Subject: Counting and batching machine for stick packs

We build cartoning lines for firms that pack sugar, coffee and powders in sticks. Many of them still count sticks into cartons by hand. We need a machine that takes loose stick packs in bulk, counts them and delivers them in batches to our cartoner. We expect to build 40 a year.

The usual stick is 110 x 20 x 7 mm and weighs 10 g. Customers also run sticks 12 to 22 mm wide and 70 to 160 mm long. We want 300 sticks a minute in batches of 50. An extra stick in a carton is a nuisance; a short carton is a complaint. The machine must hold back a batch of 2 kg, in case someone sets the wrong count. Sticks it is unsure of must be counted again without anyone carrying them.

One operator fills it from crates, lifting no higher than 1 m. Our cartoner's bucket is 480 mm wide inside, with its rim 700 mm above the floor. The cartoner gives a 24 V ready signal.

The whole installation must fit in 3.3 x 3.0 m under a 2.4 m ceiling. It often stands on an upper floor, so keep it under 650 kg. There is 220 V, 50 Hz single phase, of which you may use 1,400 W, and dry air at 0.6 MPa.

It runs two shifts in a dry food room and is wiped with a damp cloth and mild detergent, never hosed. People lean on machines: a 300 N push on the outfeed, the operator's controls or the filling point must bend nothing. Guards and stops follow ISO 12100, the wiring IEC 60204-1.

We have a general machine builder's shop for cutting, machining, joining and finishing, some 3D printing, and outside suppliers for castings, mouldings, extrusions, rubber, springs and circuit boards.

---

**How fast each lane must run**

At 300 a minute, a batch of 50 takes 10 s. Shutting off, releasing the batch and clearing a doubtful stick takes up to 2.75 s, so 50 sticks must pass in 7.25 s, or 6.9 a second. Counting by weight would be simpler, but a 2 % drift in filling over 500 g is already one stick. So I count single sticks in lanes.

In four lanes, 110 mm sticks end to end would have to move at 190 mm/s; in eight, at 95 mm/s. Twelve lanes at 45 mm pitch would be 540 mm wide, more than the bucket. Eight lanes make 360 mm.

**From a heap to eight files**

One long tray would keep the sticks as close together as they fell. Three trays in a row, each with its own amplitude control and each 25 mm lower than the last, can run faster in turn and pull the sticks apart. The first has four flat troughs between ridges; the other two have a vee for each lane.

Unbalance motors would run on after the count, so each tray has an electromagnet and two leaf springs leaning 20 degrees. A 1.5 mm stroke between tray and base at 50 Hz, of which the tray makes 1.05 mm, gives 155 mm/s peak along the tray and 1.8 g upward, so the sticks hop forward.

- Each leaf is 118 wide, 2 thick and 71 mm free. Two give 2 x 193,000 x 118 x 2³ / 71³ = 1,020 N/mm.
- A 12 kg tray on a 28 kg base acts as 8.4 kg and rings at 55 Hz, just above the drive.
- The magnet then supplies about 140 N of its 300 N, before damping. Without springs it would need 620 N.
- Leaf stress is 3 x 193,000 x 2 x 0.75 / 71² = 172 MPa each way, before any fretting at the clamps; the strip's fatigue life is to be tested.

The base's weight comes from a steel bar and two 8.6 kg counterweights, which also raise its centre of mass towards the line of throw. The mass limit leaves room for them.

**Counting in the lane**

The sticks slide down 50 degree channels, 41.6 mm wide inside, through a light barrier. One central beam would miss a 12 mm stick lying against a wall. Each lane therefore has four emitters at 11 mm pitch below the floor and one receiver above. The beams converge to about 11 x 125 / 152 = 9 mm apart at the floor, and the outer two are 27 mm apart. Any stick 10 to 25 mm wide darkens at least one beam and never both outer ones, so two usual sticks side by side show up. The receiver bar stands 105 mm above the floor to clear sticks tipping off the tray.

**Holding and letting go**

At the count, eight small cylinders shut the lanes together. A 10 mm bore gives 47 N, ample against a 10 g stick. Their rods cannot turn, because a blade turned edge-on would leave the lane open.

The batch waits on a 24 degree chute behind a comb. Even 2 kg presses on it with only 8 N. A twin-rod cylinder lifts the comb 50 mm; its own bushes guide the wide cross member, where a single rod would need separate guides. A hand can reach in from the outfeed, so each stroke must stay under 75 N, the usual limit for powered guards. With 25 mm bores the comb would lift with 450 N at full pressure, and shut with 2 x 491 mm² x 0.1 = 98 N even at 0.1 MPa. The bores are therefore 16 mm, and each stroke has its own fixed regulator: 2 x 151 mm² x 0.2 MPa lifts with 60 N, and 2 x 201 mm² x 0.1 MPa shuts with 40 N, or 53 N with the 1.3 kg that comes down. The comb's foot is folded into a 12 mm lip along the floor, because a bare 2 mm edge would bite into a finger. Whether the comb lifts in time is to be tested.

**Doubtful sticks and the way back**

A shadow too long to be one stick is not counted. Its lane's gate is meant to hold it, but shuts too late for the usual stick: once 110 mm have passed the beams, the tip is only 27 mm from the gate. After sliding 130 mm, even with a friction of 0.5, it does about 1 m/s and is there in 27 ms; the blade needs 24 mm / 600 mm/s = 40 ms, and lands on the stick instead of before it. So the gates must sit further from the beams before release. When the batch has gone, a flap between lanes and chute drops 90 degrees and the stick falls onto a cross belt. The flap needs at most 0.4 N m (1 kg at 40 mm); its 16 mm cylinder pushes it up with 120 N on a 28 mm lever and gives 2.4 N m at the ends of the swing.

The cross belt feeds a 30 degree incline, which ends over the boot of a 50 degree cleated elevator. The operator fills the same boot, over a rim 841 mm high; the hopper's own rim, at 1,642 mm, is too high. At 30 degrees the elevator's 1,785 mm rise would take 3.1 m of floor; at 50 it takes 1.5 m.

The drums are 63.5 mm, with worm gearmotors. On the slopes their 40:1 ratio should hold a stopped belt, which is to be tested. The cross belt has 10 N m, or about 300 N of pull, and the slopes 25 N m, or 760 N. About 1 kg of sticks on the elevator needs a few tens of newtons; the rest is for starting under a full boot.

**Structure and making**

The frame is 40 x 40 x 2 mm 304 tube, welded. A bolted profile frame would have slots that collect powder. Holes for bed and panels are drilled after welding, which moves the tubes.

At 40 a year nothing repays press tools or moulds. Nearly all sheet parts are laser-cut and folded 304, with broken edges. The counting head is built between two 10 mm aluminium plates, routed and then drilled in a jig, so lanes, sensors, gates, flap and chute take their places from the same two pieces. Sensor housings and gate blades are milled acetal. The hood and the front guard are acrylic, so the sticks stay in view.

**Power, air and stops**

Magnets take 300 VA, motors give 620 W and the 24 V supply 120 W. With motor losses I estimate 1.4 kW. Three emergency stops and two guard switches open a safety relay, which drops two contactors in series and vents the air. Cables enter the cabinet through glands. The sixteen gate tubes run in one wrap to a valve island behind the lanes. Cylinders, valves, bearings, belts, gearmotors, controls and the 7-inch touch panel are bought.

**Building and servicing**

The order is frame, controls, bed, vibrators with their trays, cross conveyor, the head as one unit, covers, hopper, cabinet panels, elevator, incline, screen and guards. For cleaning, the side covers come off with knobs, once the bar across them is unscrewed, and knobs also hold the trays; belts open at a laced pin, and the pans under the slopes come out one by one. The emitter bar slides out sideways.

**Check against the brief**

- 300 a minute: to be tested. The trays must feed at 95 mm/s, and the elevator must lift nearly six sticks per cleat (52 cleats a minute).
- No short cartons: to be tested. Two sticks exactly on top of each other count as one, which puts in an extra.
- Widths 12 to 22 mm: missed for the narrow ones. Single sticks are counted at every width, but two under about 17 mm wide, lying side by side, can count as one and put in an extra. Before release, each lane needs more emitters, closer together, so that two narrow sticks darken more beams than one can; their pitch has to be worked out.
- Lengths 70 to 160 mm: missed. All can be counted, but the gate is 137 mm past the beams, so a longer held stick still blocks them, and the flap takes sticks only up to about 120 mm. Before release, the gates must sit further from the beams, under a deeper hood, and the cross belt must be wider and lie lower, with a lower bin at its end, so that 160 mm sticks can drop flat past the flap. The flap cannot simply be lengthened, as it opens to 20 mm above the present belt.
- Recounting without carrying: to be tested for the first stick under a long shadow, as the gate lands on it and may burst it until the gates are moved. For the others, the belts close the loop for sticks up to about 120 mm; the transfers between them are to be tested.
- Holding 2 kg: met for force, 8 N on the comb. Whether 200 loose sticks stay within the chute's walls is to be tested.
- Filling height: met, 841 mm.
- Bucket: met. The chute is 450 wide, its lip is at 747 mm and its lowest point at 716 mm. A sensor looks for the bucket, and a socket takes the ready signal.
- Space: met, 2.98 x 2.61 x 2.14 m with the mains plug and the cross belt fully tensioned.
- Mass: estimated at 520 kg, perhaps 585 kg with counterweights and belt guards fully counted; to be weighed.
- Power: 1.4 kW by estimate, with no margin; to be measured.
- Two shifts a day: to be tested, above all the leaf springs, which bend 50 times a second.
- 300 N: the screen post sees 300 x 470 / 3,480 = 41 MPa, and the chute's doubler with its floor 138 MPa with the load on one corner, against 304's yield of about 210 MPa: met for these pieces. Their screwed joints and the boot's folded rim are to be tested, and the acrylic guard before the outfeed has still to be worked out. The lanes under the hood are not made to be leaned on.
- Cleaning: met for wiping trays, lanes and chute. The 0.4 mm gaps between lanes, the brushes and the conveyor beams' slots can hold powder, and the vibrator bases are painted steel under the covers.
- Safety standards: the comb's force is met, 60 N lifting and 53 N shutting against 75 N; the rest is to be assessed on the first machine, above all the reach past the comb, and over the boot's open rim to the moving cleats, which may need a guard.

Two changes called for before release are not in the model yet: it still has four emitters in each lane, and gates, hood, cross belt and bin for sticks up to about 120 mm.

design.py (build123d, millimetres) builds the pieces and their assembly, and ends with product, the parts list, where each made piece names the folder of its shop programs. Its other words: bodies: what moves as one, the first standing still; joins: how the copies of a body hold; joints: a tree, each at 0 in the pose drawn; flexible: thin and springy; stops: copies that meet at the end of a range; loops: pins that close a linkage; couples: gears, screws, belts and cables; springs: their two ends; cables: drawn only; order: each copy with the way it comes from, and how far; show: about six seconds of the product at work; prop: only held or worked on; carries: the load of its use; yearly: how many are made in a year; spec: the ratings, loads, sizes and flows of such a product; drives: what moves each axis; tools: tool points with their payload. Part 1 of 5:

FILE: design.py
"""Eight-lane stick-pack counting and batching machine, with its cross conveyor and return loop."""
from collections import defaultdict
from contextlib import contextmanager
from math import cos, radians, sin, tan

from build123d import *


X, Y, Z = Vector(1, 0, 0), Vector(0, 1, 0), Vector(0, 0, 1)
BOTH = (-1, 1)
STANDING = (Align.CENTER, Align.CENTER, Align.MIN)


def sind(angle):
    return sin(radians(angle))


def cosd(angle):
    return cos(radians(angle))


def tand(angle):
    return tan(radians(angle))


# Metric threads
PITCH = {3: 0.5, 4: 0.7, 5: 0.8, 6: 1, 8: 1.25, 10: 1.5, 16: 2}
CORE = {3: 2.5, 4: 3.3, 5: 4.2, 6: 5, 8: 6.8, 10: 8.5, 16: 14}
CLEAR = {3: 3.4, 4: 4.5, 5: 5.5, 6: 6.6, 8: 9, 10: 11}
CLINCH_HOLE = {4: 5.4, 6: 8.7}
WASHERS = {"Washer M5": (5.3, 10, 1), "Washer M6": (6.4, 12, 1.6), "Washer M8": (8.4, 16, 1.6), "Thick washer": (6.4, 17, 3), "Toothed washer": (5.3, 10, 0.6),
           "Wedge washer M6": (6.5, 10.8, 1.8), "Wedge washer M8": (8.7, 13.5, 2.5), "Wedge washer M10": (10.7, 16.6, 2.5)}
RIVET_NUT_D, RIVET_NUT_L = 7, 10  # M5, flush
SLEEVE_D, SLEEVE_WALL = {6: 10, 8: 12}, 1.5  # welded into a tube where a bolt passes through it, and dressed flush

# Frame and cabinet; y = 0 is the frame's front face
SHEET = 1.5
EDGE_BREAK = 0.3  # on every cut edge of sheet metal; the edges are drawn square
TUBE, TUBE_WALL, TUBE_R = 40, 2, 3
HALF = TUBE / 2
FRAME_W, FRAME_L, FRAME_TOP = 520, 1620, 1030
LEG_FOOT, SILL_Z = 100, 170
FOOT_PLATE_T, CAP_T = 16, 2
LEG_X, LEG_Y, MULLION_Y = FRAME_W / 2 - HALF, (HALF, FRAME_L - HALF), FRAME_L / 2
OPENING_Z = (SILL_Z + HALF, FRAME_TOP - TUBE)
PANEL_SCREW_Z, FRONT_SCREW_Z = (230, 600, 970), (230, 530, 830)
PANEL_Z = (OPENING_Z[0] + 2, FRAME_TOP - 3)
GUSSET, GUSSET_T, GUSSET_HOLE = 100, 8, 30
BED_T = 12
BED_TOP = FRAME_TOP + BED_T
BED_SCREWS = [(s * (LEG_X - HALF - GUSSET_HOLE), y) for s in BOTH for y in (TUBE + GUSSET_HOLE, FRAME_L - TUBE - GUSSET_HOLE)]
DOOR_W, DOOR_H, DOOR_DEPTH, DOOR_GAP = 744, 794, 12, 3
REBATE_W, REBATE_T, REBATE_Z, SEAL_W, SEAL_H = 20, 3, 14, 12, 15  # the shut door squeezes its seal by 2.5
CAM_Z = REBATE_Z + REBATE_T
HINGE_D, HINGE_HALF, HINGE_SPAN = 12, 40, 560
LOCK_X, LOCK_D, CAM_T = DOOR_W / 2 - 47, 20, 3
FLOOR_GLANDS = [(120, y) for y in (150, 720, 1000, 1400, 860)]
MAINS_GLAND, MAIN_SWITCH, SWITCH_SCREWS = (120, 300), (120, 850), 36  # on the rear panel
REAR_STOP, STOP_GLAND = (-150, 1330), (-150, 940)
AIR_UNIT, AIR_SCREWS, AIR_GLANDS = (-40, 520), 90, [(110, 650), (30, 650), (-130, 650)]  # on the front panel
GLAND_D, GLAND_PITCH, GLAND_HOLE = 16, 1.5, 16.2
MAINS_PLUG = (-MAINS_GLAND[0], FRAME_L + 160, 22)
BACKPLATE_W, BACKPLATE_H, BACKPLATE_T = 820, 770, 2
RAIL_L, RAIL_ROWS, RAIL_SCREWS, RAIL_DEPTH = 680, (250, 0, -250), (-330, -110, 110, 330), 7.5  # EN 60715 top-hat rail 35 x 7.5
EARTH_STUD, FLOOR_STUD, DOOR_STUD = (-340, 120), (-60, 640), (40 - DOOR_W / 2, -250)
AIR_PLUG = (-190, FRAME_L + 160, 8)

# Vibrators
THROW, VIBRATION = 20, 1.5
VIBRATOR_Y = (1280, 740, 200)
BUFFER_D, BUFFER_H = 40, 40
BLOCK_L, BLOCK_W, BLOCK_H = 320, 120, 30
WEIGHT_T, WEIGHT_Y, WEIGHT_TOP, WEIGHT_SCREW_Y = 50, (75, 215, 330), 143, (90, 122)  # brings the base's centre of mass up towards the line of throw
WEIGHT_X, BUFFER_Y = (BLOCK_W + WEIGHT_T) / 2, (-55, 190)
BUFFERS = [(x * s, y) for x, y in zip(((BLOCK_W - BUFFER_D) / 2, WEIGHT_X), BUFFER_Y) for s in BOTH]
LEAF_W = BLOCK_W - 2  # leaves and clamps stand clear between the counterweights
LEAF_T, LEAF_SPAN, LEAF_SCREW_X = 2, 103, 35  # two leaves, 71 free, give 1020 N/mm: 54 to 58 Hz, over the 50 Hz drive
CLAMP_W, CLAMP_T = 32, 8  # each clamp ends flush with the edge of its block
CARRIER_Z = LEAF_SPAN * cosd(THROW)
CARRIER_Y = CARRIER_Z * tand(THROW)
MAGNET_SCREWS = [(48 * s, y) for s in BOTH for y in (20, 70)]
MAGNET_GAP, ARMATURE_T, ARMATURE_SCREW_X = 1.8, 20, 25
ARM_L, ARM_W, ARM_T, ARM_Y, ARM_SCREW_X, TRAY_KNOB_X = 450, 40, 20, 110, 40, 210
ARM_TOP = BED_TOP + BUFFER_H + BLOCK_H / 2 + CARRIER_Z + BLOCK_H / 2 + ARM_T
BED_GLANDS = [(150, y + 45) for y in VIBRATOR_Y]
SADDLE_T = 3  # on its arms and saddles a tray rings at over 100 Hz

# Trays
LANES, LANE_PITCH = 8, 45
LANE_X = [(k - (LANES - 1) / 2) * LANE_PITCH for k in range(LANES)]
LANES_HALF = LANES * LANE_PITCH / 2
TRAY_T, TRAY_LIP = 1.2, -300
TRAY_FLOOR = (1302, 1277, 1252)
SPREAD_L, SPREAD_RIDGE, SPREAD_WALL = 615, (40, 28), 88
GROOVED_L, GROOVE_DEPTH, GROOVED_WALL, GROOVED_FLARE = 560, 16, 60, 9

# Side covers
COVER_Y, COVER_STEP_Y, DECK_Z, DECK_W, DECK_LIP, DECK_R = (4, FRAME_L - 1), 980, (1323, 1393), 65, 45, 4
COVER_POST_Y, COVER_KNOB_Z = (40, FRAME_L - 200), (1095, 1265)
COVER_POST_T, COVER_POST_SCREWS = 6, [(-37, -10), (-37, 10)]
TINE_Y, TINE_W, TINE_L, TINE_T, TINE_SCREW_X = 1000, 6, 60, 2, 215

# Hopper and its stand
STAND_X, STAND_Y, STAND_RAIL_Z = 475, (1200, LEG_Y[1]), 1590
HOPPER_Y, HOPPER_DEPTH = sum(STAND_Y) / 2, STAND_Y[1] - STAND_Y[0] - TUBE
HOPPER_Z, NECK_HALF, NECK_H, HOPPER_H, HOPPER_FLARE, MOUTH_H = 1392, 150, 80, 250, 170, 50
HOPPER_SCREWS = [(x, STAND_RAIL_Z - HOPPER_Z) for x in (-200, 100)]
SLIDE_KNOBS, SLIDE_TRAVEL = [(100 * s, 95) for s in BOTH], (-50, 10)  # at its lowest the gate clears the ridges by 2
SLIDE_STRIP_Z, SLIDE_STRIP_T = (70, 110), 3
SPREADER, SPREADER_SKEW, SPREADER_LEG = (20, 0, 168), 27, 35  # its ridge crosses the elevator's stream and sheds it over all four troughs
LEVEL_EYE, LEVEL_GLAND = (25 - NECK_HALF, 45 - HOPPER_DEPTH / 2, 30), (-185, 155)  # stops the elevator when the far trough is filled over its ridge
POST_TIE_Z = (595, 850, 1145)
EYE_D = 12

# Counting head; its datum is the top of the lanes' floor
HEAD_Y, HEAD_Z, SLOPE = -90, 1244, 50
HEAD_IN, PLATE_T = 190, 10
HEAD_OUT, PLATE_X = HEAD_IN + PLATE_T, HEAD_IN + PLATE_T / 2
WALL_HALF, WALL_Z, WALL_NOTCH = 252, (860, 1320), (195, 1238)
WALL_BOLT_Z, WALL_SCREW_Z, WALL_DOWEL_Z, WALL_BOLT_X = (885, 945), (890, 1080, 1200), (960, 1140), 230
WALL_GLANDS = [(x * s, z) for s in BOTH for x, z in ((135, 968), (168, 968), (160, 930))]
LANE_L, LANE_W, LANE_WALL = 422, 44.6, 27
TIE_S, TIE_W, TIE_T, TIE_SCREWS = (24, 370), 40, 3, [(-10, -22), (10, -22)]
EDGE_N, LUG_N = 32, 54
SENSOR_S, RECEIVER_N = 126, 105  # a 200 mm stick tips off the last tray clear of the bar
BAR_W, BAR_H = 60, 40
BEAMS, BEAM_PITCH = 4, 11  # in each lane: a stick 10 to 25 wide darkens at least one, and never both outer ones
BEAM_X = [(k - (BEAMS - 1) / 2) * BEAM_PITCH for k in range(BEAMS)]
PANE, PANE_GLUE = (32, 6), 0.1  # a window bonded flush into each lane
BAR_SCREW_Y = 18
BOARD_L, BOARD_W, BOARD_T, BOARD_DEPTH = 358, 42, 1.6, 20
BOARD_SCREWS = [(x * LANE_PITCH, 16.5 * s) for x in (-3, 0, 3) for s in BOTH]
POCKET, LEAD_POCKET = (366, 44, 5), (358, 22, 5, 4)  # length, width, corner, depth
WINDOW_L, WINDOW_T = 378, 3
WINDOW_SCREWS = [(LANE_X[k], 26 * s) for k in (0, 3, 7) for s in BOTH]
BAR_WAY_D, BAR_WAY_Y, BAR_WAY_Z, BOARD_PLUG = 12, 9, 9, (-155, 12)
EMITTER_N, EMITTER_WAY = -7, (34, -49, -1)  # the bar slides out sideways with its lead
END_CAP_T, END_CAP_SCREWS = 3, [(y * s, z) for y, z in ((BAR_SCREW_Y, BAR_H - 9), (42, BAR_H / 2)) for s in BOTH]
GATE_S, GATE_STROKE, GATE_PORT_ANGLE, GATE_PORTS, GATE_BODY = 268, 30, 35, (7, 71), 78
GATE_ROD_FLATS = 4.2  # a hexagon rod keeps the blade square to its lane
CROSSBAR_L, CROSSBAR_W, CROSSBAR_T, CROSSBAR_SCREW_Y = 416, 30, 10, 8
NOSE_D, NOSE_WEB, NOSE_POCKET = 8, 4, 20  # each cylinder is turned to its tubes, then locked by its nose nut
BLADE_W, BLADE_T, BLADE_H, BLADE_DROP = 36, 10, 20, 13  # open, it stands over the lane's walls
JUNCTION, JUNCTION_T, JUNCTION_SCREWS = (146, 17), 22, 24
DISTRIBUTOR, DISTRIBUTOR_PORTS, DISTRIBUTOR_SCREWS = (-85, 985), (-30, -10, 10, 30), [(47 * s, 0) for s in BOTH]
TUBE_WAY, WAY_D = (-150, 920), 40
MANIFOLD_Z, VALVES, VALVE_PITCH, MANIFOLD_SCREWS = 920, 10, 19, [(118 * s, 20 * e) for s in BOTH for e in BOTH]

# Reject flap; it hangs from a shaft just under the line of the lanes' floor, and drops to let sticks through to the cross conveyor
FLAP_Y, FLAP_Z, FLAP_SLOPE, FLAP_SWING = -370, 895, 20, 90
FLAP_W, FLAP_L, FLAP_TOP, FLAP_LIP, FLAP_CHEEK_H = 372, 64, 1, 10, (9, 24)
FLAP_FOLD, FLAP_TAIL, FLAP_SCREW_X = 45, 6, (-150, -50, 50, 150)  # its rear edge is folded under the shaft and screwed to a flat
FLAP_SHAFT_D = 16
FLAP_FLAT, JOURNAL_D, BUSH_D, BUSH_FLANGE = 6.5, 10, 14, 2
BUSH_SEAT, BUSH_BORE, BUSH_COLLAR = BUSH_D + 0.09, JOURNAL_D + 0.1, 20  # pressing it in closes its bore by 0.09
FLAP_KNEE = (FLAP_FLAT + FLAP_TOP * cosd(FLAP_FOLD)) / sind(FLAP_FOLD)
FLAP_STROKE, FLAP_BARREL, EYE_W, ROD_EYE_W = 40, 113, 9.6, 7
FLAP_CYLINDER_L = FLAP_BARREL + 42 + FLAP_STROKE  # from eye to eye, with the rod out and the flap shut
LEVER_R, LEVER_SLOPE = FLAP_STROKE / 2 / sind(FLAP_SWING / 2), 90 - FLAP_SWING / 2
LEVER_T, LEVER_X, LEVER_HUB = 8, HEAD_OUT + 3, 10
ANCHOR_SPIGOT, ANCHOR_COLLAR, ANCHOR_JOURNAL, CLIP_GROOVE = (10, 9.5), (16, 10), (5.96, 10), (5, 0.8)  # diameter and length of each
ANCHOR_PLAY, ANCHOR_TIP, ANCHOR_THREAD = 0.03, 3, 12
LEVER_PIN = (FLAP_Y - LEVER_R * cosd(LEVER_SLOPE), FLAP_Z - LEVER_R * sind(LEVER_SLOPE))
ANCHOR_PIN = (LEVER_PIN[0] + FLAP_CYLINDER_L, LEVER_PIN[1])

# Collector
CHUTE_Y, CHUTE_Z, CHUTE_SLOPE, CHUTE_L, CHUTE_W = -433, 867, 24, 295, 450
CHUTE_TONGUE = 65  # reaches back between the side plates
CHUTE_WALL, LIP_H = [(CHUTE_TONGUE, 24), (155, 60)], 72  # heights over the floor; at the lip, walls and fins end plumb
FIN_X, FIN_S, FIN_TABS, TAB_L = [k * LANE_PITCH for k in (-3, -1, 1, 3)], 50, (100, 240), 20
CHUTE_SCREW_S, DOUBLER_T, RIB_S = (80, 130), 5, 275
RIB_H, BUCKET_EYE_DROP = 18, 25
UPRIGHT_Y, UPRIGHT_W, UPRIGHT_T, UPRIGHT_Z = -560, 25, 15, (820, 1074)
UPRIGHT_SCREW_Z, GUARD_KNOB_Z, PLATE_NOSE_Z = (841, 869), (905, 1060), (894, 880)
UPRIGHT_X, BRIDGE_Y = HEAD_OUT + UPRIGHT_T / 2, UPRIGHT_Y - UPRIGHT_W / 2
BRIDGE_H, BRIDGE_T, BRIDGE_Z, BRIDGE_SCREW_Z = 66, 10, 1041, (-22, 4)
CYLINDER_PLATE, CYLINDER_PLATE_Z = (120, 118, 8), 1024
SLOT_X, SLOT_L, SLOT_Z, SLOT_SCREW_Z = 48, 56, 22, (-12, 16)
TWIN_W, TWIN_T, TWIN_L, TWIN_Z, TWIN_RODS, TWIN_ROD_D, TWIN_STROKE = 58, 20, 122, 946, 28, 8, 50
TWIN_SCREW_Z, TWIN_PORT_Z, TWIN_SWITCH_Z, TWIN_PLATE_T = (36, 84), (62, 104), (30, 80), 10
TWIN_Y = BRIDGE_Y - BRIDGE_T - CYLINDER_PLATE[2] - TWIN_T / 2
MEMBER_L, MEMBER, MEMBER_SCREW_X, COMB_SCREW_X = 434, 20, 22, (-180, -90, 90, 180)
MEMBER_Z = TWIN_Z - TWIN_STROKE - 1 - TWIN_PLATE_T - MEMBER / 2
COMB_W, COMB_T, COMB_SLOT, COMB_Y = 404, 2, (48, 6), BRIDGE_Y - 3
COMB_LIP = 12  # a blunt foot, for a hand that reaches in
COMB_TOP, COMB_FOOT = MEMBER_Z - MEMBER / 2, CHUTE_Z - (CHUTE_Y - COMB_Y) * tand(CHUTE_SLOPE) + 1  # shut, it stands 1 off the floor

# Clear guards
SKIN_T, CHEEK_T, SKIN_R, KNOB_HOLE = 6, 8, 6, 7.5
HOOD = [(-29, 1323), (-200, 1323), (-400, 1213), (-400, 1056)]
HOOD_SKIRT_Z, HOOD_RAIL_T, HOOD_KNOB, HOOD_OPEN = 1024, 3, (-289, 1041), 183
HOOD_HINGE_X, HOOD_AXIS, HINGE_W, HINGE_L, HINGE_T, KNUCKLE_R = 222, (-27, 1329), 30, 60, 5, 6
HINGE_SCREWS = [(18 * s, 22) for s in BOTH]
HOOD_PILLAR_D, HOOD_PILLAR_L, HOOD_PILLAR_THREAD = 14, WALL_HALF + CHEEK_T - HEAD_OUT, 14
HOOD_REST, HOOD_SWITCH = (-295, HOOD_SKIRT_Z - HOOD_PILLAR_D / 2), (235, 1110)
GUARD_IN, GUARD = 232, [(-430, 1095), (-715, 1095), (-715, 825)]
GUARD_BOSS_L = GUARD_IN - HEAD_OUT - UPRIGHT_T
GUARD_SWITCH_Z, GUARD_SWITCH_SCREWS = 985, 22
SIGN = (62, 86, 0.5)

# Touch screen
POST_X, POST_Y, POST_D, POST_WALL, ELBOW_Z, SCREEN_Z = 460, -225, 50, 2, 993, 1258
FLANGE, FLANGE_T, GROMMET_HOLE, FLANGE_SCREWS = 84, 6, 32, [(32 * s, 32 * e) for s in BOTH for e in BOTH]
BOX_FRONT, BOX_BACK, BOX_H, BOX_END_T = -45, 35, 205, 3
BOX_PLAN = [(-150, BOX_BACK), (-150, -28), (-133, BOX_FRONT), (133, BOX_FRONT), (150, -28), (150, BOX_BACK)]
BOX_SCREWS = [(135 * s, 80 * e) for s in BOTH for e in BOTH]
BEZEL, DISPLAY, CUT_OUT, PANEL_DEPTH = (209, 155), (154, 86), (192, 138), 34
PANEL_HALF, CLIP_Y, CLIP_DEPTH, CLIP_SCREW_X = CUT_OUT[0] / 2 - 0.5, 40, 24, 5

# Belts; each is laid out from its tail drum, x toward the head drum and z off the carrying run
DRUM_D, DRUM_WALL, CROWN, CROWN_L, DISC_D, DISC_T, DISC_PLAY = 63.5, 3, 0.4, 45, 58.5, 8, 0.1  # 2.5 inch tube
SHAFT_D, KEY, KEY_L, KEYWAY_W, KEYWAY_DEPTH = 20, 6, 50, 5.97, 3.5  # DIN 6885 key 6 x 6 in a P9 keyway
BELT_T, CLEAT_T, CLEAT_H = 2, 4, 25
SLIDER_Z, SLIDER_T = 31.5, 2
CROSS_TAIL, CROSS_L, CROSS_BELT, CROSS_FACE = (-1070, -385, 775), 2490, 160, 115  # takes rejected sticks up to 120 long
INCLINE_TAIL, INCLINE_L, INCLINE_SLOPE = (1510, -235, 162), 1620, 30
ELEVATOR_TAIL, ELEVATOR_L, ELEVATOR_SLOPE = (1610, HOPPER_Y, 176), 2330, 50
INCLINE_CLEATS, ELEVATOR_CLEATS = range(198, INCLINE_L, 313), range(60, ELEVATOR_L, 139)  # an elevator cleat always follows the one that parts the brush
WIDE_BELT, WIDE_FACE, SIDE_T, SIDE_R, SIDE_Z, SIDE_FLANGE = 305, 158, 2, 3, (-80, 62), 18
DEEP_X, DEEP_Z = 130, 170  # beyond its tail cover the elevator's sides rise into a deep trough
WIDE_IN, SIDE_TAIL, SIDE_HEAD, SLIDER_GAP = WIDE_FACE - SIDE_T, 100, 62, 50  # the cleats never leave the sides
PAN_Z, PAN_SCREW_X, PAN_SCREW_Z, PAN_START, PAN_GAP = (-85, -62), 68, -71, 2 - SIDE_TAIL, 1
PANS = {"Incline": (2, 829), "Elevator": (3, 769)}  # how many, and how long: each comes off by itself for cleaning
TAIL_TAB, TAIL_SCREW, LID_SCREW = 58, (-86, -48), (105, 169)
SPOUT_T, SPOUT_HALF, SPOUT_DROP, SPOUT_LAP, SPOUT_SCREW_X = 1, 160, 314, 15, (-95, 45)  # a hand's room round the cleats, and down to the hopper's rim
BEAM_W, BEAM_H, BEAM_END, SLOT_PITCH = 30, 60, 55, 30  # 30-series profile with 8 mm T-slots
BEAM_Y, BEAM_L = CROSS_FACE - BEAM_W / 2, CROSS_L - 2 * BEAM_END
GUIDE_Y, GUIDE_T, GUIDE_H, GREEN_W, GREEN_H, GREEN_GRIP = 84, 2, 25, 10, 14, 10
GUIDE_L, GUIDE_SCREW_X = 2070, (-990, -330, 330, 990)
GUIDE_X, BED_SCREW_X = (BEAM_L - GUIDE_L) / 2 - 20, 30 - BEAM_L / 2  # from the beams' middle
BEARING_PLATE_T, BEARING_PLATE_W, HEAD_PLATE_X, TAKE_UP_X = 8, 60, (-SIDE_HEAD, 150), (-48, 200)
TAKE_UP = (-10, 30)  # slackens and tightens; 1.2 % of the longest centres
BEARING_SCREWS, BEARING_FLANGE, BEARING_GRUB_Z = 71, 8, 19  # flange unit KFL004
PLATE_SCREWS = [(85, SLOT_PITCH / 2), (130, -SLOT_PITCH / 2)]
JACK_Z, JACK_BLOCK, JACK_BLOCK_X = 32, (20, 50, 42), 220
JACK_SCREWS = [(JACK_BLOCK_X, s * SLOT_PITCH / 2) for s in BOTH]
NIP_GUARD_T, NIP_GUARD_SCREWS = 2, [(80, s * SLOT_PITCH / 2) for s in BOTH]
PILLAR_X, PILLAR_L, TORQUE_ARM_T, SPACER_L, SPACER_D = 108, 30, 5, 22, 20
GEARBOX_Z, GEARBOX_T, WORM_OFFSET = BEARING_PLATE_T + PILLAR_L + TORQUE_ARM_T, 72, 40
GEARBOX_SCREWS = [(37.5 * cosd(a), 37.5 * sind(a)) for a in (45, 135, 225, 315)]
SHAFT_END, DRIVE_END, KEY_Z = 32, GEARBOX_Z + GEARBOX_T + 12, GEARBOX_Z + GEARBOX_T / 2
OUTRIGGER_L, SUPPORT_Z = 505, CROSS_TAIL[2] - BEAM_H / 2 - SPACER_L - HALF
INCLINE_LEG_Y, ELEVATOR_LEG_X = (130, 880), 1455
TRESTLE_X, TRESTLE_Y, LINK_Z = INCLINE_TAIL[0] - WIDE_FACE - TUBE - PILLAR_L - HALF, (-570, INCLINE_LEG_Y[0]), (210, 245)
HANGER_X = (STAND_RAIL_Z - ELEVATOR_TAIL[2]) / sind(ELEVATOR_SLOPE)
STAND_BOLT_X = [x for x, _ in HOPPER_SCREWS] + [ELEVATOR_TAIL[0] - HANGER_X * cosd(ELEVATOR_SLOPE)]
BRUSH_X, BRUSH_LEAN, BRUSH_W, BRUSH_H, BRUSH_T = 150, 15, 305, 60, 10  # it trails, so that the stock presses it onto the belt
BRUSH_SCREWS, BRUSH_LIP = [(110 * s, 50) for s in BOTH], (BRUSH_X - 5, 96)
BIN_H, BIN_L, BIN_MOUTH, BIN_Y = 600, 250, 310, 165
WING_W, WING_TILT, WING_RIM = 120, 50, 20
BOOT_H, BOOT_LEAN, BOOT_RIM = 665, 30, 15  # the valley between wing and end wall falls at 50 degrees
WING_Y = BIN_Y + WING_W * cosd(WING_TILT)
SIGNAL_BOX_X, SIGNAL_BOX_W, SIGNAL_BOX_DEPTH, SIGNAL_BOX_Z = -272, 50, 32, (-42, 50)
SIGNAL_FOOT, SIGNAL_SCREWS, SIGNAL_SOCKET = (40, 26, 8), [(10 * s, BEAM_W / 2) for s in BOTH], (-10, -9)  # its foot lies under the beam
STOP_BOX_X = 900
STOP_BOX_SCREWS, BOOT_STOP_Z = [(46 * s, 0) for s in BOTH], 750

# Ports, terminals and controls
FITTING_L, FLAP_PORTS, TWIN_GROOVE_X, ISLAND_H, AIR_AXIS = 15, (18, FLAP_BARREL - 8), 25, 56, 34
VALVE_PORTS = [((k - (VALVES - 1) / 2) * VALVE_PITCH, 9 * s, ISLAND_H) for k in range(VALVES) for s in BOTH]
TERMINAL_BOX = (50, 120, GEARBOX_T / 2)
DEVICES = {"Breaker": (36, 85, 70), "Contactor": (45, 80, 85), "Power supply": (40, 125, 115), "Safety relay": (23, 100, 115), "Controller": (175, 100, 81),
           "Terminal strip": (150, 60, 50), "Vibrator driver": (60, 130, 100), "Inverter": (72, 142, 130)}
DEVICE_PLACES = [("Breaker", -280, 0), ("Contactor", -225, 0), ("Contactor", -170, 0), ("Power supply", -110, 0), ("Safety relay", -20, 0), ("Controller", 170, 0),
                 ("Terminal strip", -200, 1), *[("Vibrator driver", x, 1) for x in (-30, 60, 150)], *[("Inverter", x, 2) for x in (-200, -90, 20)]]
STICK = (110, 20, 7)


# ---------------------------------------------------------------- sketches and features

def facing(point, way):
    return Location(Plane(origin=point, z_dir=way))


def outline(points):
    """A polygon; a third number rounds that corner."""
    with BuildSketch() as sketch:
        Polygon(*[p[:2] for p in points], align=None)
        for radius in {p[2] for p in points if len(p) > 2}:
            corners = [Vector(p[:2]) for p in points if p[2:] == (radius,)]
            fillet([v for v in sketch.vertices() if any((Vector(v) - c).length < 1e-4 for c in corners)], radius)
    return sketch.sketch


def oblong(x0, x1, y0, y1, radius=0):
    return outline([p + (radius,) * bool(radius) for p in ((x0, y0), (x1, y0), (x1, y1), (x0, y1))])


def sheet_faces(points, t, radius):
    """Both faces of a folded sheet, with their bend radii. The points run along one face, with the sheet on their left."""
    path = [Vector(p) for p in points]
    normals = [Z.cross(b - a).normalized() for a, b in zip(path, path[1:])]
    near, far = [], []
    for p, a, b in zip(path, normals[:1] + normals, normals + normals[-1:]):
        q, turn = p + (a + b) * (t / (1 + a.dot(b))), a.cross(b).Z
        radii = [(), ()] if abs(turn) < 1e-9 else [(radius + t,), (radius,)][::1 if turn > 0 else -1]
        near.append((p.X, p.Y) + radii[0])
        far.append((q.X, q.Y) + radii[1])
    return near, far


def folded(points, t, radius=None):
    near, far = sheet_faces(points, t, radius or t)
    return outline(near + far[::-1])


def block(x0, x1, y0, y1, z0, z1, radius=0, mode=Mode.ADD):
    extrude(Pos(Z=z0) * oblong(x0, x1, y0, y1, radius), z1 - z0, dir=Z, mode=mode)


def boss(points, way, d, length, mode=Mode.ADD):
    with Locations(*[facing(p, way) for p in points]):
        Cylinder(d / 2, length, align=STANDING, mode=mode)


def drill(points, way, d, depth):
    boss(points, way, d, depth, Mode.SUBTRACT)


def tap(points, way, m, depth):
    """Blind threads, drilled three pitches deeper."""
    drill(points, way, m, depth)
    drill(points, way, CORE[m], depth + 3 * PITCH[m])


def slots(points, length, width, angle=0):
    with BuildSketch() as sketch:
        with Locations(*points):
            SlotOverall(length, width, rotation=angle)
    return sketch.sketch


def hexagon(flats, z0, z1, mode=Mode.ADD):
    with BuildSketch() as sketch:
        RegularPolygon(flats / 2, 6, major_radius=False)
    extrude(Pos(Z=z0) * sketch.sketch, z1 - z0, dir=Z, mode=mode)


def turned(profile):
    """A body of revolution about z from (radius, z)."""
    revolve(Plane.XZ * outline(profile), Axis.Z)


def ring(bore, d, length, edge=0.5):
    turned([(bore / 2, 0), (d / 2 - edge, 0), (d / 2, edge), (d / 2, length - edge), (d / 2 - edge, length), (bore / 2, length)])


def square_tube(length):
    inside = HALF - TUBE_WALL
    block(-HALF, HALF, -HALF, HALF, 0, length, TUBE_R)
    block(-inside, inside, -inside, inside, 0, length, TUBE_R - TUBE_WALL, Mode.SUBTRACT)


def vented_tube(length):
    square_tube(length)
    drill([(HALF, 0, length / 2)], -X, 4, TUBE_WALL)  # weld vent


def on_lane(s, n):
    """The machine's y and z at s down the lanes and n above their floor."""
    return HEAD_Y - s * cosd(SLOPE) - n * sind(SLOPE), HEAD_Z - s * sind(SLOPE) + n * cosd(SLOPE)


def on_chute(s):
    return CHUTE_Y - s * cosd(CHUTE_SLOPE), CHUTE_Z - s * sind(CHUTE_SLOPE)


def on_elevator(s, n):
    """The machine's x and z from a drum of the elevator, at s up the belt and n above the drums' axes."""
    return n * sind(ELEVATOR_SLOPE) - s * cosd(ELEVATOR_SLOPE), s * sind(ELEVATOR_SLOPE) + n * cosd(ELEVATOR_SLOPE)


def hinge_screws(way):
    """The machine's x and y of the hood hinges' screws, behind their axis (1) or before it."""
    return [(s * HOOD_HINGE_X + x, HOOD_AXIS[0] + way * y) for s in BOTH for x, y in HINGE_SCREWS]


# ---------------------------------------------------------------- frame, stands and cabinet

def front_leg(s):
    square_tube(FRAME_TOP - LEG_FOOT)
    drill([(0, -HALF, z - LEG_FOOT) for z in FRONT_SCREW_Z], Y, RIVET_NUT_D, TUBE_WALL)
    drill([(s * (WALL_BOLT_X - LEG_X), -HALF, z - LEG_FOOT) for z in WALL_BOLT_Z], Y, SLEEVE_D[8] + 0.1, TUBE)


def make_left_front_leg():
    with BuildPart() as part:
        front_leg(-1)
    return part.part


def make_right_front_leg():
    with BuildPart() as part:
        front_leg(1)
        drill([(-HALF, 0, z - LEG_FOOT) for z in PANEL_SCREW_Z], X, RIVET_NUT_D, TUBE)
    return part.part


def make_rear_leg():
    with BuildPart() as part:
        square_tube(FRAME_TOP - LEG_FOOT)
        drill([(-HALF, 0, z - LEG_FOOT) for z in PANEL_SCREW_Z], X, RIVET_NUT_D, TUBE)
        drill([(0, HALF, z - LEG_FOOT) for z in PANEL_SCREW_Z], -Y, RIVET_NUT_D, TUBE_WALL)
    return part.part


def make_mullion():
    with BuildPart() as part:
        square_tube(OPENING_Z[1] - OPENING_Z[0])
        drill([(-HALF, 0, z - OPENING_Z[0]) for z in PANEL_SCREW_Z], X, RIVET_NUT_D, TUBE)
    return part.part


def make_long_rail():
    with BuildPart() as part:
        vented_tube(FRAME_L - 2 * TUBE)
    return part.part


def make_cross_rail():
    with BuildPart() as part:
        vented_tube(FRAME_W - 2 * TUBE)
    return part.part


def make_conveyor_arm():
    with BuildPart() as part:
        square_tube(OUTRIGGER_L)
        drill([(-HALF, 0, s * BEAM_Y - CROSS_TAIL[1]) for s in BOTH], X, SLEEVE_D[6] + 0.1, TUBE)
    return part.part


def make_stand_post():
    with BuildPart() as part:
        square_tube(STAND_RAIL_Z + HALF - LEG_FOOT)
    return part.part


def make_stand_rail():
    middle = STAND_X - HALF
    with BuildPart() as part:
        square_tube(2 * middle)
        drill([(0, -HALF, middle + x) for x in STAND_BOLT_X], Y, SLEEVE_D[6] + 0.1, TUBE)
    return part.part


def make_stand_tie():
    with BuildPart() as part:
        vented_tube(STAND_X - LEG_X - TUBE)
    return part.part


def make_stand_brace():
    with BuildPart() as part:
        vented_tube(HOPPER_DEPTH)
    return part.part


def make_trestle_leg():
    with BuildPart() as part:
        square_tube(SUPPORT_Z + HALF - LEG_FOOT)
        drill([(-HALF, 0, z - LEG_FOOT) for z in LINK_Z], X, SLEEVE_D[8] + 0.1, TUBE)
    return part.part


def make_trestle_rail():
    length = TRESTLE_Y[1] - TRESTLE_Y[0] - TUBE
    with BuildPart() as part:
        square_tube(length)
        drill([(-HALF, 0, CROSS_TAIL[1] - TRESTLE_Y[0] - HALF + s * BEAM_Y) for s in BOTH], X, SLEEVE_D[6] + 0.1, TUBE)
    return part.part


def incline_leg_top(y):
    return INCLINE_TAIL[2] + (y - INCLINE_TAIL[1]) * tand(INCLINE_SLOPE) + HALF


def elevator_leg_top():
    """It ends just under the take-up plate."""
    return ELEVATOR_TAIL[2] + (ELEVATOR_TAIL[0] - ELEVATOR_LEG_X - HALF) * tand(ELEVATOR_SLOPE) - (BEARING_PLATE_W / 2 + 5) / cosd(ELEVATOR_SLOPE)


def make_short_incline_leg():
    with BuildPart() as part:
        square_tube(round(incline_leg_top(INCLINE_LEG_Y[0])) - LEG_FOOT)
        drill([(-HALF, 0, z - LEG_FOOT) for z in LINK_Z], X, SLEEVE_D[8] + 0.1, TUBE)
    return part.part


def make_long_incline_leg():
    with BuildPart() as part:
        square_tube(round(incline_leg_top(INCLINE_LEG_Y[1])) - LEG_FOOT)
        drill([(HALF, 0, BOOT_STOP_Z + x - LEG_FOOT) for x, _ in STOP_BOX_SCREWS], -X, RIVET_NUT_D, TUBE_WALL)
    return part.part


def make_elevator_leg():
    with BuildPart() as part:
        square_tube(round(elevator_leg_top()) - LEG_FOOT)
    return part.part


def make_leg_brace():
    with BuildPart() as part:
        vented_tube(2 * WIDE_FACE)
    return part.part


def crush_sleeve(m):
    boss([(0, 0)], Z, SLEEVE_D[m], TUBE)
    drill([(0, 0)], Z, SLEEVE_D[m] - 2 * SLEEVE_WALL, TUBE)


def make_small_sleeve():
    with BuildPart() as part:
        crush_sleeve(6)
    return part.part


def make_large_sleeve():
    with BuildPart() as part:
        crush_sleeve(8)
    return part.part


def make_foot_plate():
    with BuildPart() as part:
        Box(TUBE, TUBE, FOOT_PLATE_T, align=STANDING)
        drill([(0, 0)], Z, 16, FOOT_PLATE_T)  # M16 for the levelling foot
    return part.part


def make_tube_cap():
    with BuildPart() as part:
        block(-HALF, HALF, -HALF, HALF, 0, CAP_T, TUBE_R)
    return part.part


def make_gusset():
    with BuildPart() as part:
        extrude(outline([(8, 0), (GUSSET, 0), (GUSSET, 10), (10, GUSSET), (0, GUSSET), (0, 8)]), GUSSET_T, dir=Z)
        drill([(GUSSET_HOLE, GUSSET_HOLE)], Z, 8, GUSSET_T)
    return part.part


def make_cabinet_floor():
    with BuildPart() as part:
        block(-LEG_X, LEG_X, *LEG_Y, 0, SHEET)
        with Locations(*[(s * LEG_X, y) for s in BOTH for y in LEG_Y]):
            Box(TUBE + 8, TUBE + 8, 4 * SHEET, mode=Mode.SUBTRACT)
        drill(FLOOR_GLANDS, Z, GLAND_HOLE, SHEET)
        drill([FLOOR_STUD], Z, CLEAR[5], SHEET)
    return part.part


def make_front_panel():
    with BuildPart() as part:
        block(-WALL_HALF, WALL_HALF, SILL_Z, WALL_Z[0] - 1, 0, SHEET, 3)
        with Locations(*[(s * LEG_X, SUPPORT_Z) for s in BOTH]):
            Box(TUBE + 8, TUBE + 8, 4 * SHEET, mode=Mode.SUBTRACT)
        drill([(s * LEG_X, z) for s in BOTH for z in FRONT_SCREW_Z], Z, CLEAR[5], SHEET)
        drill([(AIR_UNIT[0] + s * AIR_SCREWS / 2, AIR_UNIT[1]) for s in BOTH], Z, CLEAR[5], SHEET)
        drill(AIR_GLANDS, Z, GLAND_HOLE, SHEET)
    return part.part


def make_rear_panel():
    with BuildPart() as part:
        block(-FRAME_W / 2, FRAME_W / 2, SILL_Z, DECK_Z[1], 0, SHEET, 3)
        drill([(s * LEG_X, z) for s in BOTH for z in PANEL_SCREW_Z], Z, CLEAR[5], SHEET)
        drill([MAINS_GLAND, STOP_GLAND], Z, GLAND_HOLE, SHEET)
        drill([(REAR_STOP[0] + x, REAR_STOP[1]) for x, _ in STOP_BOX_SCREWS], Z, CLINCH_HOLE[6], SHEET)
        drill([MAIN_SWITCH], Z, 46, SHEET)
        drill([(MAIN_SWITCH[0] + s * SWITCH_SCREWS, MAIN_SWITCH[1]) for s in BOTH], Z, CLEAR[4], SHEET)
    return part.part


def side_panel(posts):
    block(posts[0] - 10, posts[-1] + 15, *PANEL_Z, 0, SHEET, 3)
    drill([(y, z) for y in posts for z in PANEL_SCREW_Z], Z, CLEAR[5], SHEET)


def make_right_panel():
    with BuildPart() as part:
        side_panel([LEG_Y[0], MULLION_Y, LEG_Y[1]])
    return part.part


def make_left_panel():
    with BuildPart() as part:
        side_panel([MULLION_Y, LEG_Y[1]])
    return part.part


def make_door():
    corner = 2 * SHEET + 1
    with BuildPart() as part:
        for plane, across, along in ((Plane.XZ, DOOR_W / 2, DOOR_H / 2), (Plane.YZ, DOOR_H / 2, DOOR_W / 2)):
            pan = [(-across, DOOR_DEPTH), (-across, 0), (across, 0), (across, DOOR_DEPTH)]
            extrude(plane * folded(pan, SHEET), along - corner, both=True)
        drill([(LOCK_X, 0)], Z, LOCK_D + 0.2, SHEET)
        drill([DOOR_STUD], Z, CLEAR[5], SHEET)
    return part.part


def make_door_jamb():
    with BuildPart() as part:
        Box(REBATE_W, DOOR_H + 2 * DOOR_GAP, REBATE_T, align=STANDING)
    return part.part


def make_door_sill():
    with BuildPart() as part:
        Box(DOOR_W + 2 * (DOOR_GAP - REBATE_W), REBATE_W, REBATE_T, align=STANDING)
    return part.part


def make_lock_cam():
    with BuildPart() as part:
        block(-10, 45, -10, 10, 0, CAM_T, 5)
        extrude(Plane.YZ.offset(23) * folded([(-27, 4), (-12, 0), (-10, 0)], CAM_T), 16, dir=X)  # this ramp draws the door onto its seal
        block(-4.1, 4.1, -4.1, 4.1, 0, CAM_T, mode=Mode.SUBTRACT)  # on the lock's 8 mm square
    return part.part


def make_backplate():
    with BuildPart() as part:
        block(-BACKPLATE_W / 2, BACKPLATE_W / 2, -BACKPLATE_H / 2, BACKPLATE_H / 2, 0, BACKPLATE_T, 3)
        drill(backplate_screws(), Z, CLEAR[5], BACKPLATE_T)
        drill([(x, y) for x in RAIL_SCREWS for y in RAIL_ROWS], Z, RIVET_NUT_D, BACKPLATE_T)
        drill([EARTH_STUD], Z, CLEAR[5], BACKPLATE_T)
    return part.part


def backplate_screws():
    return [(s * (MULLION_Y - HALF) / 2, z - PANEL_SCREW_Z[1]) for s in BOTH for z in PANEL_SCREW_Z]


def make_bed():
    with BuildPart() as part:
        block(-FRAME_W / 2, FRAME_W / 2, 0, FRAME_L, 0, BED_T, 3)
        drill(BED_SCREWS, Z, CLEAR[8], BED_T)
        drill([(x, y + centre) for x, y in BUFFERS for centre in VIBRATOR_Y], Z, 8, BED_T)
        drill(BED_GLANDS, Z, GLAND_D, BED_T)
        drill([(s * (FRAME_W / 2 + x), y + post) for s in BOTH for post in COVER_POST_Y for x, y in COVER_POST_SCREWS], Z, 6, BED_T)
        tap([(s * WALL_BOLT_X, 0, BED_T / 2) for s in BOTH], Y, 6, 13)
    return part.part


# ---------------------------------------------------------------- vibrators and trays

def spring_block():
    """A bar whose ends are sawn to the lean of the leaf springs."""
    lean = BLOCK_H / 2 * tand(THROW)
    ends = [(e * BLOCK_L / 2 + up * lean, up * BLOCK_H / 2) for e, up in ((-1, -1), (1, -1), (1, 1), (-1, 1))]
    extrude(Plane.YZ * outline(ends), BLOCK_W / 2, both=True)
    for e in BOTH:
        tap([(s * LEAF_SCREW_X, e * BLOCK_L / 2) for s in BOTH], Vector(0, -cosd(THROW), sind(THROW)) * e, 8, 18)


def make_vibrator_base():
    with BuildPart() as part:
        spring_block()
        drill([(x, y, BLOCK_H / 2) for x, y in BUFFERS[:2]], -Z, CLEAR[8], BLOCK_H)
        tap([(x, y, BLOCK_H / 2) for x, y in MAGNET_SCREWS], -Z, 6, 13)
        for s in BOTH:
            tap([(s * BLOCK_W / 2, y) for y in WEIGHT_SCREW_Y], X * -s, 10, 22)
    return part.part


def make_counterweight():
    (tongue, shoulder, back), half = WEIGHT_Y, BLOCK_H / 2
    with BuildPart() as part:
        extrude(outline([(tongue, -half, 4), (back, -half, 30), (back, WEIGHT_TOP, 8), (shoulder, WEIGHT_TOP, 8), (shoulder, half, 10), (tongue, half, 4)]), WEIGHT_T, dir=Z)
        drill([(y, 0) for y in WEIGHT_SCREW_Y], Z, CLEAR[10], WEIGHT_T)
        drill([(BUFFER_Y[1], half, WEIGHT_T / 2)], -Y, CLEAR[8], BLOCK_H)
    return part.part


def make_tray_carrier():
    with BuildPart() as part:
        spring_block()
        drill([(s * ARMATURE_SCREW_X, -CARRIER_Y, BLOCK_H / 2) for s in BOTH], -Z, CLEAR[8], BLOCK_H)
        drill([(x, y - CARRIER_Y, BLOCK_H / 2) for x, y in BUFFERS[:2]], -Z, 16, BLOCK_H)  # the front buffers' screws and their driver pass through
        tap([(s * ARM_SCREW_X, e * ARM_Y, BLOCK_H / 2) for s in BOTH for e in BOTH], -Z, 6, 18)
    return part.part


def make_leaf_spring():
    with BuildPart() as part:
        block(-LEAF_W / 2, LEAF_W / 2, -CLAMP_W / 2, LEAF_SPAN + CLAMP_W / 2, 0, LEAF_T, 3)
        drill([(s * LEAF_SCREW_X, y) for s in BOTH for y in (0, LEAF_SPAN)], Z, 8.4, LEAF_T)
    return part.part


def make_spring_clamp():
    with BuildPart() as part:
        block(-LEAF_W / 2, LEAF_W / 2, -CLAMP_W / 2, CLAMP_W / 2, 0, CLAMP_T, 3)
        drill([(s * LEAF_SCREW_X, 0) for s in BOTH], Z, CLEAR[8], CLAMP_T)
    return part.part


def make_tray_arm():
    with BuildPart() as part:
        Box(ARM_L, ARM_W, ARM_T, align=STANDING)
        with Locations(*[(s * ARM_SCREW_X, 0, ARM_T) for s in BOTH]):
            CounterSinkHole(CLEAR[6] / 2, 2.24 * 6 / 2, counter_sink_angle=90)
        drill([(s * TRAY_KNOB_X, 0) for s in BOTH], Z, 6, ARM_T)
    return part.part


def spreading_section():
    """Four flat troughs between sharp ridges, from right to left."""
    foot, high = SPREAD_RIDGE[0] / 2, SPREAD_RIDGE[1]
    points = [(LANES_HALF, SPREAD_WALL), (LANES_HALF, high)]
    for k in range(LANES // 2):
        x = LANES_HALF - 2 * k * LANE_PITCH
        points += [(x - foot, 0), (x - 2 * LANE_PITCH + foot, 0), (x - 2 * LANE_PITCH, high)]
    return points + [(-LANES_HALF, SPREAD_WALL)]


def grooved_section():
    """A vee for each lane, from right to left; the flared walls let one tray nest in the next."""
    points = [(LANES_HALF + GROOVED_FLARE, GROOVED_WALL), (LANES_HALF, GROOVE_DEPTH)]
    for x in reversed(LANE_X):
        points += [(x, 0), (x - LANE_PITCH / 2, GROOVE_DEPTH)]
    return points + [(-LANES_HALF - GROOVED_FLARE, GROOVED_WALL)]


def make_spreading_tray():
    with BuildPart() as part:
        extrude(Plane.XZ * folded(spreading_section(), TRAY_T, 2), SPREAD_L, dir=Y)
    return part.part


def make_grooved_tray():
    with BuildPart() as part:
        extrude(Plane.XZ * folded(grooved_section(), TRAY_T, 2), GROOVED_L, dir=Y)
    return part.part


def make_tray_end():
    with BuildPart() as part:
        block(-LANES_HALF - 4, LANES_HALF + 4, -4, SPREAD_WALL, 0, TRAY_T, 2)
    return part.part


def saddle(section, floor):
    """An angle whose upright edge is cut to the underside of its tray."""
    rise, back = floor - ARM_TOP, -ARM_W / 2
    extrude(Plane.YZ * folded([(back, rise + 10), (back, 0), (15, 0)], SADDLE_T, 4), ARM_L / 2, both=True)
    underside = sheet_faces(section, TRAY_T, 2)[1]
    extrude(Pos(0, back, rise) * (Plane.XZ * outline(underside)), SADDLE_T, dir=Y, mode=Mode.SUBTRACT)
    for s in BOTH:
        shoulder = [(s * LANES_HALF, rise + 11), (s * (LANES_HALF + 12), 16), (s * ARM_L, 16), (s * ARM_L, rise + 11)]
        extrude(Pos(Y=back) * (Plane.XZ * outline(shoulder)), SADDLE_T, dir=Y, mode=Mode.SUBTRACT)
    drill([(s * TRAY_KNOB_X, 0) for s in BOTH], Z, CLEAR[6], SADDLE_T)


def make_rear_saddle():
    with BuildPart() as part:
        saddle(spreading_section(), TRAY_FLOOR[0])
    return part.part


def make_middle_saddle():
    with BuildPart() as part:
        saddle(grooved_section(), TRAY_FLOOR[1])
    return part.part


def make_front_saddle():
    with BuildPart() as part:
        saddle(grooved_section(), TRAY_FLOOR[2])
    return part.part


def make_cover_post():
    with BuildPart() as part:
        extrude(Plane.XZ * folded([(-49, 0), (0, 0), (0, COVER_KNOB_Z[1] + 15 - BED_TOP)], COVER_POST_T, 9), 20, both=True)
        drill(COVER_POST_SCREWS, Z, CLEAR[6], COVER_POST_T)
        drill([(0, 0, z - BED_TOP) for z in COVER_KNOB_Z], -X, 6, COVER_POST_T)
    return part.part


def side_cover():
    """A wall with a low and a high deck, each with a lip turned down beside the trays."""
    for (y0, y1), deck in zip(((COVER_Y[0], COVER_STEP_Y - 2), (COVER_STEP_Y, COVER_Y[1])), DECK_Z):
        top, inner = deck - FRAME_TOP, SHEET - DECK_W
        extrude(Pos(Y=y0) * (Plane.XZ * folded([(SHEET, 0), (SHEET, top), (inner, top), (inner, top - DECK_LIP)], SHEET, DECK_R)), y1 - y0, dir=Y)
    block(0, SHEET, *COVER_Y, 0, DECK_Z[0] - FRAME_TOP - DECK_R - 3 * SHEET)
    drill([(0, y, z - FRAME_TOP) for y in COVER_POST_Y for z in COVER_KNOB_Z], X, 7, SHEET)
    drill([(TINE_SCREW_X - FRAME_W / 2, TINE_Y, DECK_Z[1] - FRAME_TOP)], -Z, CLINCH_HOLE[4], SHEET)


def make_right_cover():
    with BuildPart() as part:
        side_cover()
    return part.part


def make_left_cover():
    with BuildPart() as part:
        side_cover()
        mirror(about=Plane.YZ, mode=Mode.REPLACE)
    return part.part


def make_cover_step():
    with BuildPart() as part:
        rise, shoulder = DECK_Z[1] - DECK_Z[0], DECK_R + SHEET
        extrude(outline([(-DECK_W / 2, 0), (DECK_W / 2, 0), (DECK_W / 2, rise, shoulder), (-DECK_W / 2, rise, shoulder)]), SHEET, dir=Z)
    return part.part


# ---------------------------------------------------------------- hopper

def hopper_plate():
    edge = NECK_HALF + 4
    extrude(outline([(-edge, 0), (edge, 0), (edge, HOPPER_H), (-edge - HOPPER_FLARE - 2, HOPPER_H, 1), (-edge, NECK_H - 2)]), SHEET, dir=Z)
    drill(HOPPER_SCREWS, Z, CLINCH_HOLE[6], SHEET)


def make_hopper_front():
    with BuildPart() as part:
        hopper_plate()
        block(10 - NECK_HALF, NECK_HALF - 10, -MOUTH_H, MOUTH_H, 0, SHEET, 5, Mode.SUBTRACT)
        drill(SLIDE_KNOBS, Z, CLINCH_HOLE[6], SHEET)
        drill([LEVEL_GLAND], Z, GLAND_HOLE, SHEET)
    return part.part


def make_hopper_back():
    with BuildPart() as part:
        hopper_plate()
    return part.part


def make_hopper_flank():
    with BuildPart() as part:
        flare = HOPPER_FLARE - 3
        extrude(Plane.XZ * folded([(0, 0), (0, NECK_H), (-flare, NECK_H + flare)], SHEET), HOPPER_DEPTH / 2 - SHEET, both=True)
    return part.part


def make_hopper_side():
    with BuildPart() as part:
        block(SHEET - HOPPER_DEPTH / 2, HOPPER_DEPTH / 2 - SHEET, 0, HOPPER_H, 0, SHEET)
    return part.part


def make_spreader():
    """An angle with its ridge up; the ends of each leg are cut to the hopper's front and back."""
    reach, knee = SPREADER_LEG * sind(45), 3 * SHEET * sind(45)
    half, skew = (HOPPER_DEPTH / 2 - SHEET) / cosd(SPREADER_SKEW), tand(SPREADER_SKEW)
    ridge, inset = half - knee * skew, SHEET * sind(45)
    leg = [(3 * SHEET, -ridge), (SPREADER_LEG, -half - (reach - inset) * skew), (SPREADER_LEG, half - reach * skew), (3 * SHEET, ridge)]
    with BuildPart() as part:
        extrude(Plane.XZ * folded([(knee, -knee), (0, 0), (-knee, -knee)], SHEET), ridge, both=True)
        for turn in (0, 180):
            face = Plane(Rot(Z=turn) * Rot(Y=45))
            extrude(face * outline(leg), SHEET, dir=-face.z_dir)
    return part.part

def make_slide_gate():
    down, up = SLIDE_TRAVEL
    with BuildPart() as part:
        block(-NECK_HALF, NECK_HALF, -10, 158, 0, SHEET, 4)
        extrude(Pos(Y=-(up + down) / 2) * slots(SLIDE_KNOBS, up - down + CLEAR[6], CLEAR[6], 90), SHEET, mode=Mode.SUBTRACT)
    return part.part


def make_slide_strip():
    with BuildPart() as part:
        block(-NECK_HALF, NECK_HALF, *SLIDE_STRIP_Z, 0, SLIDE_STRIP_T, 3)
        drill(SLIDE_KNOBS, Z, CLEAR[6], SLIDE_STRIP_T)
    return part.part


def make_tine_bar():
    """Lies across the high decks; its tines turn the sticks that ride crosswise on the ridges."""
    with BuildPart() as part:
        extrude(Plane.YZ * folded([(8, TINE_T), (-12, TINE_T), (-12, -9)], TINE_T), LANES_HALF - 8, both=True)
        block(-TINE_SCREW_X - 10, TINE_SCREW_X + 10, -7, 8, 0, TINE_T, 3)
        for s in BOTH:
            extrude(Plane.XZ.offset(12) * oblong(s * LANE_PITCH - TINE_W / 2, s * LANE_PITCH + TINE_W / 2, -TINE_L, -5, 2.5), TINE_T, dir=Y)
        drill([(s * TINE_SCREW_X, 0) for s in BOTH], Z, CLEAR[5], TINE_T)
    return part.part


# ---------------------------------------------------------------- counting head

def make_head_wall():
    """The head hangs on this plate; the last tray reaches through its notch."""
    with BuildPart() as part:
        block(-WALL_HALF, WALL_HALF, *WALL_Z, 0, PLATE_T, 2)
        block(-WALL_NOTCH[0], WALL_NOTCH[0], WALL_NOTCH[1], WALL_Z[1] + 20, 0, PLATE_T, 8, Mode.SUBTRACT)
        drill([(s * WALL_BOLT_X, z) for s in BOTH for z in WALL_BOLT_Z], Z, CLEAR[8], PLATE_T)
        drill([(s * PLATE_X, z) for s in BOTH for z in WALL_SCREW_Z], Z, CLEAR[6], PLATE_T)
        drill([(s * PLATE_X, z) for s in BOTH for z in WALL_DOWEL_Z], Z, 4, PLATE_T)  # for spring pins
        drill([(s * WALL_BOLT_X, BED_TOP - BED_T / 2) for s in BOTH], Z, CLEAR[6], PLATE_T)
        drill([(x, MANIFOLD_Z + z) for x, z in MANIFOLD_SCREWS], Z, 5, PLATE_T)
        drill(WALL_GLANDS, Z, GLAND_D, PLATE_T)
        drill([(HOOD_SWITCH[0], HOOD_SWITCH[1] + s * GUARD_SWITCH_SCREWS / 2) for s in BOTH], Z, 4, PLATE_T)
        tap([(x, WALL_Z[1], -y) for x, y in hinge_screws(1)], -Y, 5, 14)
    return part.part


def emitter_way():
    half, low, high = EMITTER_WAY
    return outline([on_lane(SENSOR_S + s, n) + (4,) for s, n in ((half, low), (-half, low), (-half, high), (half, high))])


def make_side_plate():
    """Drawn in the machine's y and z."""
    ear, lug, middle, brow = BAR_W / 2, CROSSBAR_W / 2 + 3, PLATE_T / 2, on_lane(LANE_L, EDGE_N)
    toe, heel = on_chute((CHUTE_Y - BRIDGE_Y) / cosd(CHUTE_SLOPE)), on_chute((CHUTE_Z - WALL_Z[0]) / sind(CHUTE_SLOPE))
    edge = [(-PLATE_T, WALL_Z[0]), (-PLATE_T, WALL_NOTCH[1]), (-80, WALL_NOTCH[1], 10), on_lane(0, EDGE_N) + (8,),
            on_lane(SENSOR_S - ear, EDGE_N) + (8,), on_lane(SENSOR_S - ear, RECEIVER_N) + (3,), on_lane(SENSOR_S + ear, RECEIVER_N) + (3,), on_lane(SENSOR_S + ear, EDGE_N) + (8,),
            on_lane(GATE_S - lug - 15, EDGE_N) + (8,), on_lane(GATE_S - lug, LUG_N) + (4,), on_lane(GATE_S + lug, LUG_N) + (4,),
            on_lane(GATE_S + lug + 15, EDGE_N) + (8,), brow + (10,), (brow[0], PLATE_NOSE_Z[0], 10), (BRIDGE_Y, PLATE_NOSE_Z[1], 4), toe, heel + (30,)]
    with BuildPart() as part:
        extrude(outline(edge), PLATE_T, dir=Z)
        drill([(POST_Y, ELBOW_Z), TUBE_WAY], Z, WAY_D, PLATE_T)
        drill([(FLAP_Y, FLAP_Z)], Z, BUSH_D, PLATE_T)  # 14 H7
        drill([on_lane(tie + s, n) for tie in TIE_S for s, n in TIE_SCREWS], Z, CLEAR[5], PLATE_T)
        extrude(emitter_way(), PLATE_T, dir=Z, mode=Mode.SUBTRACT)
        drill([on_lane(SENSOR_S + s, EMITTER_N - n) for s, n in END_CAP_SCREWS[2:]], Z, 5, PLATE_T)
        drill([(POST_Y + y, ELBOW_Z + z) for y, z in FLANGE_SCREWS] + [(UPRIGHT_Y, z) for z in UPRIGHT_SCREW_Z], Z, 6, PLATE_T)
        drill([HOOD_REST], Z, CLEAR[6], PLATE_T)
        drill([ANCHOR_PIN], Z, ANCHOR_SPIGOT[0], PLATE_T)  # 10 H7
        drill([on_lane(JUNCTION[0] + s * JUNCTION_SCREWS / 2, JUNCTION[1]) for s in BOTH], Z, 3, PLATE_T)
        drill([(DISTRIBUTOR[0] + y, DISTRIBUTOR[1]) for y, _ in DISTRIBUTOR_SCREWS], Z, 3, PLATE_T)
        tap([(-PLATE_T, z, middle) for z in WALL_SCREW_Z], -X, 6, 18)
        drill([(-PLATE_T, z, middle) for z in WALL_DOWEL_Z], -X, 4.1, 12)
        into_edge = Vector(sind(SLOPE), -cosd(SLOPE))
        tap([on_lane(SENSOR_S + s * BAR_SCREW_Y, RECEIVER_N) + (middle,) for s in BOTH], into_edge, 4, 13)
        tap([on_lane(GATE_S + s * CROSSBAR_SCREW_Y, LUG_N) + (middle,) for s in BOTH], into_edge, 5, 13)
        tap([on_chute(s) + (middle,) for s in CHUTE_SCREW_S], Vector(-sind(CHUTE_SLOPE), cosd(CHUTE_SLOPE)), 5, 12)
    return part.part


def make_lane():
    half = LANE_W / 2
    with BuildPart() as part:
        extrude(Plane.XZ * folded([(-half, LANE_WALL), (-half, -SHEET), (half, -SHEET), (half, LANE_WALL)], SHEET, SHEET), LANE_L, dir=-Y)
        extrude(slots([(0, -SENSOR_S)], *PANE), -SHEET, mode=Mode.SUBTRACT)
    return part.part


def make_lane_pane():
    with BuildPart() as part:
        extrude(slots([(0, 0)], *[size - PANE_GLUE for size in PANE]), -WINDOW_T)
    return part.part


def make_lane_tie():
    with BuildPart() as part:
        extrude(Plane.XZ * folded([(HEAD_IN, -32), (HEAD_IN, -SHEET), (-HEAD_IN, -SHEET), (-HEAD_IN, -32)], TIE_T, 4), TIE_W / 2, both=True)
        drill([(-HEAD_IN, s, n) for s, n in TIE_SCREWS], X, CLEAR[5], 2 * HEAD_IN)
    return part.part


def sensor_housing(half):
    """Open toward the lanes; the board lies on two ledges."""
    block(-half, half, -BAR_W / 2, BAR_W / 2, 0, BAR_H)
    block(-POCKET[0] / 2, POCKET[0] / 2, -POCKET[1] / 2, POCKET[1] / 2, 0, BOARD_DEPTH, POCKET[2], Mode.SUBTRACT)
    length, width, corner, depth = LEAD_POCKET
    block(-length / 2, length / 2, -width / 2, width / 2, 0, BOARD_DEPTH + depth, corner, Mode.SUBTRACT)
    tap([(x, y, BOARD_DEPTH) for x, y in BOARD_SCREWS], Z, 3, 8)
    tap(WINDOW_SCREWS, Z, 3, 9)
    drill([(-half, -BAR_WAY_Y, BAR_WAY_Z)], X, BAR_WAY_D, 30)  # the cable runs beside the beams


def make_receiver_housing():
    with BuildPart() as part:
        sensor_housing(HEAD_OUT + 2)
        ends = [(s * PLATE_X, e * BAR_SCREW_Y, BAR_H) for s in BOTH for e in BOTH]
        drill(ends, -Z, CLEAR[4], BAR_H)
        drill(ends, -Z, 8, 20)
    return part.part
